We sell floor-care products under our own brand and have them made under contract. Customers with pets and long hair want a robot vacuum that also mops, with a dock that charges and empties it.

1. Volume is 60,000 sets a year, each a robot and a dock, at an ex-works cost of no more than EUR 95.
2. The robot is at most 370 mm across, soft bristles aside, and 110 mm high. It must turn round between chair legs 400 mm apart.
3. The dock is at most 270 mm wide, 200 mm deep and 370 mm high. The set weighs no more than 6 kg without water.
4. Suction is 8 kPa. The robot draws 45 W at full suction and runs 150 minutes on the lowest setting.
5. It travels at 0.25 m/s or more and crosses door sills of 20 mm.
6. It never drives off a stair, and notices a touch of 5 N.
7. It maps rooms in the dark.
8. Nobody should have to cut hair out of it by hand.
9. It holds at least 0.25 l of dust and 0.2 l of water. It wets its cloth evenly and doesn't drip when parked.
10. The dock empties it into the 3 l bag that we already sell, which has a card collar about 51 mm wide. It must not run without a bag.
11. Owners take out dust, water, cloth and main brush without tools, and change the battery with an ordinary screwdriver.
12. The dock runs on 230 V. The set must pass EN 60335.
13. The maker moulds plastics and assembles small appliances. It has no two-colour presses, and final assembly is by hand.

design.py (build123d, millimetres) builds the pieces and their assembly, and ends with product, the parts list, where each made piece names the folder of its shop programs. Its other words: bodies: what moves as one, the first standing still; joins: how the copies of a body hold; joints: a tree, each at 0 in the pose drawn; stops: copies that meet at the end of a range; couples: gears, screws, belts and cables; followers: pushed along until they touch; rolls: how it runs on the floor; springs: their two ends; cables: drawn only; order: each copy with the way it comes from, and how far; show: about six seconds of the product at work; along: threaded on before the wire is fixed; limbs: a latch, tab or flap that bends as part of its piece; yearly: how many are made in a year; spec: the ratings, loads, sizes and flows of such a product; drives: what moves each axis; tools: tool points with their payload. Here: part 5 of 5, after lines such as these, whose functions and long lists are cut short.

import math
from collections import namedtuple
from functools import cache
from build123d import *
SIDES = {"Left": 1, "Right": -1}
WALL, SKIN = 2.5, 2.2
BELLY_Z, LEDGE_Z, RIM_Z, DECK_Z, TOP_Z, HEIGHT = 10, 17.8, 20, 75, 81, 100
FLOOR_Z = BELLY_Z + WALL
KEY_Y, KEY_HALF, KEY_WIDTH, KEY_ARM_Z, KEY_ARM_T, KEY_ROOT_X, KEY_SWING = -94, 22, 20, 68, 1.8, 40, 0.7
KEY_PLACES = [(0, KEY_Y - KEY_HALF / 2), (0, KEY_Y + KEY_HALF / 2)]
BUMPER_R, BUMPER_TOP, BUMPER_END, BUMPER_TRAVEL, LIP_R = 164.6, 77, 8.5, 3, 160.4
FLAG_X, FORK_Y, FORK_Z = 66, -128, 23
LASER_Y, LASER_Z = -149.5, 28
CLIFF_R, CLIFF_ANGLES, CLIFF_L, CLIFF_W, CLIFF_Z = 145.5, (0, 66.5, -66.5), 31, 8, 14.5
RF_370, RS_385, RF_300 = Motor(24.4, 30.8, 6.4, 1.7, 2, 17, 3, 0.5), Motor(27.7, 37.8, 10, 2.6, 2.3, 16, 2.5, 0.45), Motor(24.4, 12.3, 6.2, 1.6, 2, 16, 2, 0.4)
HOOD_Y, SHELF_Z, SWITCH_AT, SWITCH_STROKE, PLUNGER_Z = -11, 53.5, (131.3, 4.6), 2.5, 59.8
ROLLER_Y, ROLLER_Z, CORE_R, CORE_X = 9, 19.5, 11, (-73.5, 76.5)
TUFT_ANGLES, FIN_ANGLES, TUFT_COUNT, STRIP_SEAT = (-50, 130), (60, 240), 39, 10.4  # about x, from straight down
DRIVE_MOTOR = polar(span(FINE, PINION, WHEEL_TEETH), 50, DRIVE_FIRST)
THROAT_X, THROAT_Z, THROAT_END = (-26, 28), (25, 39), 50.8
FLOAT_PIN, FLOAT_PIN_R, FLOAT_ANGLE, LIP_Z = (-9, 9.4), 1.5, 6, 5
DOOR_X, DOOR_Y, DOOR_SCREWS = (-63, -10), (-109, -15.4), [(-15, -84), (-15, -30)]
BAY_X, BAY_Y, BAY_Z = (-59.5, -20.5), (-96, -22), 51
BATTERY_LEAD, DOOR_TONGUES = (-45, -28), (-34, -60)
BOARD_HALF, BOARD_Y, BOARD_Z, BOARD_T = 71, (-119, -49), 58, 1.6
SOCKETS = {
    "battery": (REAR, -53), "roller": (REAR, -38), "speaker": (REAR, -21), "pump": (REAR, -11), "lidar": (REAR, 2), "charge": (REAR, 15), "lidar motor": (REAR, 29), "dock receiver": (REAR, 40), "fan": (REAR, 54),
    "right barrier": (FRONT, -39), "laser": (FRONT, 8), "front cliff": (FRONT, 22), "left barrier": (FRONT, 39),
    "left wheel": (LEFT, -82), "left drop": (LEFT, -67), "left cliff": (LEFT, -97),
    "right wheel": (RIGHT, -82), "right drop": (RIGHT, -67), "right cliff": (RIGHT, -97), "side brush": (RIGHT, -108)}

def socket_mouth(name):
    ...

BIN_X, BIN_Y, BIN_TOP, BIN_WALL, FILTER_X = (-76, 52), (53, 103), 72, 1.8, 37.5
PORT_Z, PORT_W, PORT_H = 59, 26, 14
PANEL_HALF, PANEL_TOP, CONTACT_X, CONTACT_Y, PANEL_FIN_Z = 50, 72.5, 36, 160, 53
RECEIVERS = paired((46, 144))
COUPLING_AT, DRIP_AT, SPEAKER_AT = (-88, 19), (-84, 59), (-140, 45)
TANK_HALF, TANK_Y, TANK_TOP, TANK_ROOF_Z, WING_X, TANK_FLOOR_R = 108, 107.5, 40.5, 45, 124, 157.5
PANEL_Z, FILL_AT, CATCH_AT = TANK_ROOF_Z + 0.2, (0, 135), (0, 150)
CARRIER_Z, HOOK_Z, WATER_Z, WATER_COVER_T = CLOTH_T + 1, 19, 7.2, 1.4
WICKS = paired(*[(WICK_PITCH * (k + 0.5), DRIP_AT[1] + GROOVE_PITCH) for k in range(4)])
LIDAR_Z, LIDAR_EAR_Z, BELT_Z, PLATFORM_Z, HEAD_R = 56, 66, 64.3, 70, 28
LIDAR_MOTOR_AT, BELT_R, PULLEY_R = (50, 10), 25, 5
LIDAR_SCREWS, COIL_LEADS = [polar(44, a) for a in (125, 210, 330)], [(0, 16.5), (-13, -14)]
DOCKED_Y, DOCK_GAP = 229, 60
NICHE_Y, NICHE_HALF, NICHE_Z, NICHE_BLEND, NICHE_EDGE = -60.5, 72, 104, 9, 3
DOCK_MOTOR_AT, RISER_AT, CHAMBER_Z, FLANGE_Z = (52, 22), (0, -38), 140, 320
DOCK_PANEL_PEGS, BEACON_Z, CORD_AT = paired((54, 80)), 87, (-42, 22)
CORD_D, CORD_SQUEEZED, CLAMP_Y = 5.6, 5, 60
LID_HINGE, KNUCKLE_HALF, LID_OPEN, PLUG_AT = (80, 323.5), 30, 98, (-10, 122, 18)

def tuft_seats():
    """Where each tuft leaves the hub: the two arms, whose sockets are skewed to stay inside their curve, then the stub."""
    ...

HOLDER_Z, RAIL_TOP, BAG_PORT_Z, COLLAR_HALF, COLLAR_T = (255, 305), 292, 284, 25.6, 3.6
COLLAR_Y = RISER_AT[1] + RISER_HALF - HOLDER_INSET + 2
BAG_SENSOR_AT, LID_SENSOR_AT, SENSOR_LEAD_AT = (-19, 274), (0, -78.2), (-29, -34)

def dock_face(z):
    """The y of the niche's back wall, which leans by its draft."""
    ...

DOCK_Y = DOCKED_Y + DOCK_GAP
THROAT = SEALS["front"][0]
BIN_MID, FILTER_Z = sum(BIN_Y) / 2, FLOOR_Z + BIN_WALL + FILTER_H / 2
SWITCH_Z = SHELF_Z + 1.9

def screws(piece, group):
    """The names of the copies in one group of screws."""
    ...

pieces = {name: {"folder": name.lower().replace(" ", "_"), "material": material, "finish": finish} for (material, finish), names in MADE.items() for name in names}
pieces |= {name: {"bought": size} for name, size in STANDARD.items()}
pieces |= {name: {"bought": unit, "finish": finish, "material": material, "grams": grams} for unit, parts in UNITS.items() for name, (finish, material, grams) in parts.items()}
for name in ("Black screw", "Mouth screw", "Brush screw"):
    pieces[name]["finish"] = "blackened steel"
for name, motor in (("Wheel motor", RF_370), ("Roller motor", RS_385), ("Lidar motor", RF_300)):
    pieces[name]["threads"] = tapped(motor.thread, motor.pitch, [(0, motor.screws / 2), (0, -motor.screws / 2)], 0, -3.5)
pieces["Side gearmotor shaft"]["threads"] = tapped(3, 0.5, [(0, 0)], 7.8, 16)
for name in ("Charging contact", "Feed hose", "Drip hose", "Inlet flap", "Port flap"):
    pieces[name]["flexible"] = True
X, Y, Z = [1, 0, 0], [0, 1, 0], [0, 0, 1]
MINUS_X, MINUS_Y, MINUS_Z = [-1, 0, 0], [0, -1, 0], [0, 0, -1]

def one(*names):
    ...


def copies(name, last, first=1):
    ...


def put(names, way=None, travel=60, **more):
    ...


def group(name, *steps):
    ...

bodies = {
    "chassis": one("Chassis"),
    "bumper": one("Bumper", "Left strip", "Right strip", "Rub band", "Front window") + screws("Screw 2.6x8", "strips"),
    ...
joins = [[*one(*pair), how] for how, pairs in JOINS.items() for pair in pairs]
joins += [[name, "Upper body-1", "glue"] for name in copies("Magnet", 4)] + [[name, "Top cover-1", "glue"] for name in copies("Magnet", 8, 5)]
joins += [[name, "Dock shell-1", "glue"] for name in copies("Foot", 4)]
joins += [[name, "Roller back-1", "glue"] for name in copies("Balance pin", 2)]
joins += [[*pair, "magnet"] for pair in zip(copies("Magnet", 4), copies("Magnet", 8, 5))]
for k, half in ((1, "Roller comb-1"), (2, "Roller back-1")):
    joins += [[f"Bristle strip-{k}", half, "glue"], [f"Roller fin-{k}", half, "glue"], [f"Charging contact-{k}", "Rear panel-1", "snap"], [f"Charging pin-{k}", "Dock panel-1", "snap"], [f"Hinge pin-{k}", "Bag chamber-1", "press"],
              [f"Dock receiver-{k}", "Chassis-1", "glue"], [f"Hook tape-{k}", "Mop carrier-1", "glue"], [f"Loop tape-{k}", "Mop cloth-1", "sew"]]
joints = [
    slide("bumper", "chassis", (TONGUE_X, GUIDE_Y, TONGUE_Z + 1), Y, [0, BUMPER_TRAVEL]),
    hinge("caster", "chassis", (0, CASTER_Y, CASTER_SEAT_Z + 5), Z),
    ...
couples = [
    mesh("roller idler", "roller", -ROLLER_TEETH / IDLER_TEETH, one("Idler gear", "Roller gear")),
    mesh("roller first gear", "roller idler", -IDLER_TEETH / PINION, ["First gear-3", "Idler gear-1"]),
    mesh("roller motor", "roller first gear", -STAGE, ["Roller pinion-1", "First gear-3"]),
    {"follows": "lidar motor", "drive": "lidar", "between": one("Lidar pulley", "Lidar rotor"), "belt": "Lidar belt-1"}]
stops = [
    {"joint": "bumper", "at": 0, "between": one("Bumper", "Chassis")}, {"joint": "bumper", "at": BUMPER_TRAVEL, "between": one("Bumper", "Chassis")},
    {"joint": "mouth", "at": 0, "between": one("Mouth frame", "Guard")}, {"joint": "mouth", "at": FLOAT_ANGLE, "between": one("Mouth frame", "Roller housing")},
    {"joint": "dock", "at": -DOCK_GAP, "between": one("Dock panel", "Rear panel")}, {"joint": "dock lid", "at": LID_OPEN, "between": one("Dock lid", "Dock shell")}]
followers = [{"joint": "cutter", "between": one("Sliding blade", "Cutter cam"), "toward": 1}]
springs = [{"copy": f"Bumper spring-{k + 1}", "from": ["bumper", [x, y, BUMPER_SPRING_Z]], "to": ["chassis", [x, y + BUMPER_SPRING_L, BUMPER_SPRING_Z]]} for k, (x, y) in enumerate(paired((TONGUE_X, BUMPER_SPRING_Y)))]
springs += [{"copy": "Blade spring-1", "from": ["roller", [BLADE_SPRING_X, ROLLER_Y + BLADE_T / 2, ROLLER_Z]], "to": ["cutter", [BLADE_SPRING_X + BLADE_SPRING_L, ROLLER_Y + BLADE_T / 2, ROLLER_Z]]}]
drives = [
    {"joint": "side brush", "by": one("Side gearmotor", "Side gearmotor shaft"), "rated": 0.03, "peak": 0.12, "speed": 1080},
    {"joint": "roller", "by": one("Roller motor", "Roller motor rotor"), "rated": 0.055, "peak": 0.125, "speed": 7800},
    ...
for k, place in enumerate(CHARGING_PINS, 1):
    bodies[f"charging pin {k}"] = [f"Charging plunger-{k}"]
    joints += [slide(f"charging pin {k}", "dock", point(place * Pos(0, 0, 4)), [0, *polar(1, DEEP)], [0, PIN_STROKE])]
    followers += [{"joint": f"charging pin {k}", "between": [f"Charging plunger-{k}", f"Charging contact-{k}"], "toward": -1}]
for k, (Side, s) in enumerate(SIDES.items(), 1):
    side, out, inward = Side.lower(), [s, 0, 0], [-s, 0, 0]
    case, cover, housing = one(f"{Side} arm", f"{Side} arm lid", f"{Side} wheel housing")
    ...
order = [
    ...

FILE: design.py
    put(one("Fan duct", "Speaker") + copies("Dock receiver", 2), Z, 70), put(screws("Screw 2.6x8", "duct"), Z), put(one("Drip hose"), path=[[0, -5, 5], [0, 0, 50]]),
    put(one("Fan seal"), Z), put(one("Fan", "Fan impeller"), Z), put(screws("Screw 2.6x8", "fan"), Z), put(one("Exhaust foam"), X, 40),
    put(one("Battery contacts"), Z, 30), put(one("Main board"), Z, 30), put(screws("Screw 2.6x8", "board"), Z, 30),
    group("bumper", put(one("Bumper")), put(one("Front window"), Y, 30), put(one("Rub band"), MINUS_Y, 30)),
    put(["@bumper"], Z, 80), put(copies("Bumper spring", 2), Z),
    group("lidar head", put(one("Lidar rotor")), put(one("Lidar bearing outer", "Lidar bearing inner"), MINUS_Z, 20), put(one("Turning coil"), MINUS_Z, 20), put(one("Range finder"), Z, 30),
          put(screws("Screw 2.2x6.5", "head"), Z, 30), put(one("Lidar hood"), Z, 40)),
    group("lidar", put(one("Lidar base")), put(one("Lidar board"), MINUS_Z, 20), put(screws("Screw 2.2x6.5", "lidar board"), MINUS_Z, 20), put(one("Lidar motor", "Lidar motor rotor"), MINUS_Z, 20),
          put(copies("Motor screw M2", 2), Z, 20), put(one("Lidar pulley", "Fixed coil"), Z, 20), put(["@lidar head"], Z, 20), put(one("Lidar belt"), in_place="wound")),
    group("upper body", put(one("Upper body")), put(copies("Magnet", 4), Z, 10), put(one("Keys", "Turret"), MINUS_Z, 90), put(screws("Screw 2.2x6.5", "keys"), MINUS_Z, 70), put(one("Turret cap"), Z, 10),
          put(["@lidar"], MINUS_Z, 90), put(copies("Lidar screw", 3), MINUS_Z, 70)),
    put(["@upper body"], Z, 80), put(copies("Black screw", 4) + screws("Screw 3.5x13", "body"), MINUS_Z, 40),
    put(one("Left strip"), MINUS_Z, 30), put(one("Right strip"), MINUS_Z, 30), put(screws("Screw 2.6x8", "strips"), MINUS_Z, 30),
    put(one("Battery"), MINUS_Z), group("door", put(one("Battery door")), put(one("Battery pad"), Z, 10)), put(["@door"], path=[[2.4, 0, -0.8], [0, 0, -30]], turn={"at": [DOOR_X[0], DOOR_TONGUES[0], BELLY_Z + 1], "axis": Y, "angle": 20}), put(copies("Door screw", 2), MINUS_Z, 30),
    group("roller cap", put(one("Roller cap")), put(one("Roller bearing outer", "Roller bearing inner"), MINUS_X, 25), put(one("Clutch"), MINUS_X, 25)),
    group("roller back", put(one("Roller back")), put(copies("Balance pin", 2), MINUS_Z, 20)),
    group("roller", put(one("Roller comb")), put(one("Fixed blade"), Z, 25), put(one("Sliding blade"), Z, 25), put(one("Blade pad"), Z, 25), put(one("Blade spring"), MINUS_X, path=[[-4, 0, 0], [0, 0, 20]]),
          put(["@roller back"], Z, 25), put(one("Roller shaft"), X, 20), *[put([f"{name}-{k + 1}"], [0, math.sin(math.radians(a)), -math.cos(math.radians(a))], 15) for name, angles in (("Bristle strip", TUFT_ANGLES), ("Roller fin", FIN_ANGLES)) for k, a in enumerate(angles)],
          put(one("Cutter cam"), X, 25), put(["@roller cap"], X, 25)),
    put(["@roller"], path=[[5.4, 0, -0.7], [0, 0, -50]], turn={"at": [CORE_X[0] - 1.5, ROLLER_Y, ROLLER_Z], "axis": Y, "angle": 7}),
    group("mouth", put(one("Mouth frame")), put(one("Mouth lip"), MINUS_Z, 20), put(one("Mouth strip"), MINUS_Z, 20), put(copies("Mouth screw", 4), MINUS_Z, 20), put(one("Guard"), MINUS_Z, 40)),
    put(["@mouth"], MINUS_Z, 30),
    group("side brush", put(one("Side brush hub")), put(one("Side brush"), in_place="poured"), *[put(one(name), list(seat.x_dir), 10) for name, seat in zip(("Leading tuft", "Trailing tuft", "Stub tuft"), tuft_seats())]),
    put(["@side brush"], MINUS_Z, 30), put(one("Brush screw"), MINUS_Z, 20),
    group("bin", put(one("Bin")), put(one("Inlet flap"), path=[[0, 5, 0], [0, 0, 70]]), put(one("Inlet gasket"), MINUS_Y, 10), put(one("Outlet gasket"), X, 10), put(one("Port gasket", "Port flap"), Y, 10),
          put(one("Fine filter"), Z, 70), put(one("Foam filter"), Z, 70), put(one("Bin lid"), Z, 60)),
    put(["@bin"], Z, 90),
    group("top cover", put(one("Top cover")), put(copies("Magnet", 8, 5), MINUS_Z, 10)), put(["@top cover"], Z, 40),
    group("tank", put(one("Tank")), put(one("Tank valve"), MINUS_Y, 15), put(one("Tank lid"), Z, 20), put(one("Fill plug"), Z, 15)), put(["@tank"], Y, 70),
    group("rear roller", put(one("Rear roller")), put(one("Rear roller pin"), X, 15)),
    group("cloth", put(one("Mop cloth")), put(one("Mop binding"), in_place="wound"), *[put([f"Hook tape-{k}", f"Loop tape-{k}"], Z, 10) for k in (1, 2)]),
    group("mop", put(one("Mop carrier")), put(one("Water cover"), Z, 20), put(one("Water seal"), Z, 10), put(["@rear roller"], MINUS_Z, 15), put(["@cloth"], MINUS_Z, 10)), put(["@mop"], MINUS_Z, 30),
    group("dock panel", put(one("Dock panel")), *[put([f"Charging pin-{k}", f"Charging plunger-{k}"], MINUS_Y, 20) for k in (1, 2)], put(one("Dock gasket"), MINUS_Y, 20)),
    group("dock lid", put(one("Dock lid")), put(one("Lid gasket", "Lid magnet"), MINUS_Z, 15)),
    group("elbow", put(one("Suction elbow")), put(one("Riser gasket"), Z, 10)),
    group("bag holder", put(one("Bag holder")), put(one("Bag sensor"), MINUS_Y, 30)),
    group("chamber", put(one("Bag chamber")), put(["@bag holder"], Z, 80), put(one("Lid sensor"), MINUS_Y, 15)),
    group("dock", put(one("Dock shell")), put(copies("Foot", 4), MINUS_Z, 10), put(one("Cord grip"), Y, 20), put(one("Beacon"), path=[[0, 16, 0], [0, 0, 330]]), put(["@elbow"], path=[[0, 0, 5], [0, 6, 0], [0, 0, 330]]),
          put(["@dock panel"], MINUS_Y, 50), put(one("Dock board", "Motor cradle", "Cord clamp"), Z, 330),
          put(screws("Screw 2.6x8", "dock board"), Z, 330), put(one("Dock motor", "Dock motor rotor"), Z, 330), put(one("Motor gasket"), Z, 200), put(["@chamber"], Z, 220), put(screws("Screw 3.5x13", "dock"), Z, 200),
          put(one("Motor filter"), Z, 200), put(one("Dust bag"), Z, 200), put(["@dock lid"], Z, 30), put(["Hinge pin-1"], path=[[13, 0, 0], [0, 20, 0]]), put(["Hinge pin-2"], path=[[-13, 0, 0], [0, 20, 0]]), put(one("Mains plug"), Y, 30)),
    put(["@dock"], Y, 100)]

# Rails: 14.4 V, 5 A fused, from the battery through the main switch; 5 V, 3 A, from the step-down converter; 3.3 V, 0.8 A, from the regulator; 19 V, 1 A, from the dock's contacts.
# The start key or the dock closes the main switch, and the controller opens it when the robot is idle or flat. The charger runs on the dock's 19 V alone, and feeds the 14.4 V rail: 0.9 A, then 16.8 V.
# Each cable is named for its socket on the main board:
#   wheels: a DRV8871 bridge each, limited to 0.72 A, with the encoder's two lines; roller: a DRV8870 bridge, limited to 1.8 A, which reverses for the cutter;
#   fan: 14.4 V to its own driver, with speed input and output; side brush (14.4 V), pump and lidar motor (5 V): a MOSFET each; speaker: the amplifier;
#   lidar and laser: 5 V and a serial port of the navigation computer; cliff sensors: analogue inputs; barriers, drop switches and dock receivers: digital inputs.
# Both brushes run through shunts, by which the controller finds a jam.
# The start key is the stop button: the controller drops all drivers' inputs, as it does when a wheel hangs 25 mm down. There are no brakes.
# The controller reverses only over floor that the three cliff sensors have just crossed: the robot drives up to the dock nose first, then turns and backs in.
# The robot homes by the balance of its two receivers in the beacon's two beams, and asks by infrared for the bin to be emptied.
# In the dock, the cord feeds the supply module: 19 V to the pins, 5 V to the beacon and the two sensors. Asked, it runs the motor for 12 s, if the lid is shut and a bag is in;
# a low motor current tells of a full bag. The sensors' three-core leads are long enough to be plugged in before the chamber goes down.
# The lidar's head takes its power through the two coils, and sends its data down the hub by light.
def cable(d, finish, body, first_way, points, last_way, last_body=None, between=None):
    """A cable through points; at each it heads from the point before to the point after, or the way that is given for it."""
    ways = [first_way, *[between or (Vector(b) - Vector(p)).normalized() + (Vector(p) - Vector(a)).normalized() for a, p, b in zip(points, points[1:], points[2:])], last_way]
    holders = [body] * (len(points) - 1) + [last_body or body]
    return {"d": d, "finish": finish, "through": [[holder, list(at), [round(v, 3) for v in Vector(way).normalized()]] for holder, at, way in zip(holders, points, ways)]}


def pair(middle):
    """A red and a black wire, side by side along a cable's way."""
    aside, wires = Vector(middle["through"][0][2]).cross(Vector(1, 1, 4)), ([], [])
    for holder, at, way in middle["through"]:
        aside = (aside - Vector(way) * aside.dot(Vector(way))).normalized()
        for wire, sign in zip(wires, (1, -1)):
            wire.append([holder, [round(v, 2) for v in Vector(at) + aside * sign * middle["d"] / 2], way])
    return [{"d": middle["d"], "finish": finish, "through": wire} for wire, finish in zip(wires, (RED, "black rubber"))]


def harness(socket, d, points, last_way, last_body=None, finish="black rubber", pin=0):
    x, y = socket_mouth(socket)
    return cable(d, finish, "chassis", (*SOCKETS[socket][0], 0), [(x + pin, y, BOARD_Z + BOARD_T + 2.4), *points], last_way, last_body)


def dock_cable(d, first_way, points, last_way, finish="black rubber", between=None):
    return cable(d, finish, "dock", first_way, [(x, DOCK_Y + y, z) for x, y, z in points], last_way, between=between)


def sided(s, *points):
    return [(s * x, y, z) for x, y, z in points]


RED = "#c0281e rubber"
SENSOR_LOOP = [(-36, -22, 100), (-34, 10, 60), (-36, 44, 84), (-50, 28, 124), (-72, 4, 110), (-78, -18, 50)]
cables = [
    *pair(harness("battery", 2, [(-50.5, -38, 61.5), (BATTERY_LEAD[0] + 1, BATTERY_LEAD[1], BAY_Z + 4)], (0.4, 0.7, -0.8))),
    harness("battery", 1, [(-55, -37, 61), (BATTERY_LEAD[0] - 4.5, BATTERY_LEAD[1] + 1, BAY_Z + 4)], (0.4, 0.7, -0.8), finish="#e0c020 rubber", pin=-4),
    *pair(harness("roller", 1.3, [(-40, -34, 64), (-46.5, -19, 62), (-45, ROLLER_Y - DRIVE_MOTOR[0] - RS_385.d / 2, ROLLER_Z + DRIVE_MOTOR[1])], Y)),
    *pair(harness("speaker", 1, [(-16, -33, 54), (-16, -10, 47), (-26, 26, 46), (-50, 41, 48), (-90, 49, 50), (-122, 52, 50), (-137, 48, 45), (*SPEAKER_AT, FLOOR_Z + 24.5)], MINUS_Z)),
    *pair(harness("pump", 1, [(-10, -33, 53), (-11, -10, 46), (-22, 28, 45.5), (-48, 44, 45), (-80, 49, 45), (-105, 60, 41), (-116, 74.3, 33.8)], (0, 0.87, -0.5))),
    # The lidar's two leads lie in service loops, so that they can be plugged in before the upper body goes on.
    harness("lidar", 2.5, [(2, -39, 54), (3, -46, 41), (9, -68, 32), (21, -83, 30), (33, -70, 30), (25, -48, 36), (10, -31, 48), (6.5, -16, LIDAR_Z - 5)], Y),
    harness("charge", 1.5, [(14, -33, 53), (12, -4, 46), (-14, 30, 49), (-45, 44, 53), (-78, 48, 54), (-86, 70, 53), (-80, 112, 52), (-42, 126, 52), (-35.5, 140, 58), (-CONTACT_X, CONTACT_Y - 6.5, PORT_Z + 4.4)], Y, pin=-1),
    harness("charge", 1.5, [(19, -33, 54), (28, 0, 47), (38, 32, 50), (58, 46, 64), (62.5, 72, 68.5), (60, 110, 67), (38, 130, 64), (CONTACT_X, CONTACT_Y - 6.5, PORT_Z + 4.4)], Y, finish=RED, pin=1),
    *pair(harness("lidar motor", 1, [(31, -39, 54), (36, -46, 42), (42, -72, 38), (53, -87, 36), (63, -73, 36), (55, -46, 41), (51, -22, 46), (LIDAR_MOTOR_AT[0], LIDAR_MOTOR_AT[1] - 12.2, 46.5)], Y)),
    harness("dock receiver", 2, [(48, -30, 65), (64, -4, 68), (68, 50, 69.5), (66, 104, 69), (53, 126, 62), (RECEIVERS[0][0], RECEIVERS[0][1] - 4, 57)], Y, pin=2),
    harness("dock receiver", 2, [(45, -29, 63), (61, -3, 69), (65, 50, 72), (62, 106, 72), (40, 119, 72.8), (14, 123, 72.8), (-18, 124, 72.5), (-42, 129, 64), (RECEIVERS[1][0], RECEIVERS[1][1] - 4, 57)], Y, pin=-2),
    harness("fan", 2.5, [(60, -28, 65), (71, 6, 68), (82, 46, 69.5), (86.2, 68, 69.5)], (0.3, 1, 0)),
    harness("laser", 2.5, [(8, LASER_Y + 6, 52)], MINUS_Y),
    harness("front cliff", 2.5, [(24, -130, 55), (26, -135, 38), (21, -140.5, 27), (CLIFF_L / 2 - 1, -144.5, 24.5)], (-1, -0.4, 0)),
    *pair(harness("side brush", 1, [(-86, -109, 59), (-98, -102, 50), (-92.6, -90.6, 46)], (1, 1, 0))),
    *pair(cable(0.8, RED, "chassis", Z, [(*COIL_LEADS[0], z) for z in (LIDAR_Z, LIDAR_Z + 2)], Z)),
    *pair(cable(0.8, RED, "lidar", Z, [(*COIL_LEADS[1], z) for z in (PLATFORM_Z - 2, PLATFORM_Z + 2)], Z)),
    dock_cable(CORD_D, MINUS_X, [PLUG_AT, *[(CORD_AT[0], y, CORD_AT[1]) for y in (92, 35.5)]], MINUS_Y, between=MINUS_Y),
    dock_cable(3, X, [(-40, -13, 20), (-14, 2, 31), (11.9, 18, 45)], X),
    dock_cable(1.5, Y, [(-CONTACT_X, dock_face(PORT_Z) + 7, PORT_Z), (-37, -40, 53), (-41, -28, 30), (-42, -24.5, 11.6)], MINUS_Z),
    dock_cable(1.5, Y, [(CONTACT_X, dock_face(PORT_Z) + 7, PORT_Z), (34, -41, 52), (18, -31, 30), (-24, -27, 24), (-35, -24.5, 11.6)], MINUS_Z, RED),
    dock_cable(2.5, MINUS_X, [(-15, dock_face(BEACON_Z) + 5.5, BEACON_Z), (-40, -48, 76), (-52, -32, 45), (-56, -24.5, 11.6)], MINUS_Z),
    dock_cable(2.5, MINUS_Z, [(BAG_SENSOR_AT[0] - 0.5, COLLAR_Y - 4.2, BAG_SENSOR_AT[1] - 5), (-21, -30, 240), *[(*SENSOR_LEAD_AT, z) for z in (170, CHAMBER_Z + 3, CHAMBER_Z - 1, CHAMBER_Z - 15)], *SENSOR_LOOP, (-74, -24.5, 11.6)], MINUS_Z),
    dock_cable(2.5, MINUS_Z, [*[(*LID_SENSOR_AT, z) for z in (FLANGE_Z - SKIN - 5, 280)], (-8, -77, 180), (-14, -76, 140), (-24, -66, 120), *[(x - 4, y, z) for x, y, z in SENSOR_LOOP], (-80, -24.5, 11.6)], MINUS_Z)]
for Side, s in SIDES.items():
    side = Side.lower()
    cables += [
        harness(f"{side} wheel", 3, sided(s, (86, -86, 61), (100, -83, 58), (103, -70, 57), (91, -61, 57), (81.4, -45.3, 54.1)), (-0.6 * s, 1, -0.2), f"{side} arm"),
        *pair(harness(f"{side} drop", 1, sided(s, (100, -66, 66), (126, -56, 66), (137, -34, 65), (137.5, -12, 68), (134.5, 0, 70), (*SWITCH_AT, SWITCH_Z + 10)), (0, 0.4, -1))),
        harness(f"{side} cliff", 2.5, sided(s, (90, -94, 62), (108, -86, 56), (123, -73, 44), (129, -67, LASER_Z)), MINUS_Z),
        harness(f"{side} barrier", 2.5, sided(s, (41, -128, 57), (45, -127, 42), (51, -121, 29), (FLAG_X - 4.5, -121, FORK_Z + 1)), (s, 0, 0))]

product = {
    "name": "Robot vacuum with mop and self-emptying dock",
    "yearly": 60000,
    "pieces": pieces, "bodies": bodies, "joins": joins, "joints": joints, "stops": stops, "couples": couples, "followers": followers, "springs": springs, "drives": drives, "cables": cables, "order": order,
    "limbs": [{"name": name, "of": "Keys-1", "box": [[-11, y - 11.3, 64], [KEY_ROOT_X - 4.2, y + 11.3, TOP_Z + 1]], "at": [KEY_ROOT_X - 4.2, y, KEY_ARM_Z + KEY_ARM_T / 2], "axis": MINUS_Y, "range": [0, KEY_SWING]}
              for name, (_, y) in zip(("start key", "home key"), KEY_PLACES)],
    "rolls": {"along": MINUS_Y, "wheels": [["left wheel", "Tyre-1"], ["right wheel", "Tyre-2"], ["caster roller", "Caster roller-1"], ["rear roller", "Rear roller-1"]]},
    "tools": [{"on": "Bin-1", "at": [sum(BIN_X) / 2, BIN_MID, 30], "payload_kg": 0.15}, {"on": "Tank-1", "at": [*FILL_AT, 26], "payload_kg": 0.23}],
    # The side brush sweeps inward and the roller toward the throat; at the dock the roller reverses, so that the clutch holds the cam and the cutter strokes.
    "show": [
        {"move": {"lidar": 90}, "seconds": 0.3},
        {"move": {"roll": 300, "dock": 300, "side brush": 1440, "roller": 2160, "lidar": 1440, "fan": 3600, "pump": 360}, "seconds": 2.6, "steady": True},
        {"move": {"bumper": BUMPER_TRAVEL, "mouth": FLOAT_ANGLE / 2, "lidar": 1620}, "seconds": 0.3, "steady": True},
        {"move": {"bumper": 0, "mouth": 0, "caster": 180, "lidar": 1800}, "seconds": 0.4, "steady": True},
        {"move": {"roll": -DOCK_GAP, "dock": -DOCK_GAP, "side brush": 2160, "lidar": 2880}, "seconds": 1.8},
        {"move": {"roller": 1440, "cutter cam": 720, "dock fan": 1800}, "seconds": 1.2, "steady": True}],
    "spec": {
        "grams": 5200,
        "volts": 14.4, "watts": 45, "run_hours": 2.5,
        "flows": [{"of": "air", "in": [THROAT[0], ROLLER_Y + 16.5, 19], "out": [THROAT[0], THROAT_END - 4, THROAT[1]], "bore": 8},
                  {"of": "air", "in": [0, DOCK_Y + NICHE_Y + 4, PORT_Z], "out": [0, DOCK_Y + COLLAR_Y + 5, BAG_PORT_Z], "bore": 18},
                  {"of": "water", "in": [COUPLING_AT[0], TANK_Y + 6, COUPLING_AT[1]], "out": [COUPLING_AT[0], TANK_Y - 9.5, COUPLING_AT[1]], "bore": 1.2},
                  {"of": "water", "in": [*DRIP_AT, FLOOR_Z + 4], "out": [*WICKS[-2], CARRIER_Z], "bore": 0.6}]}}
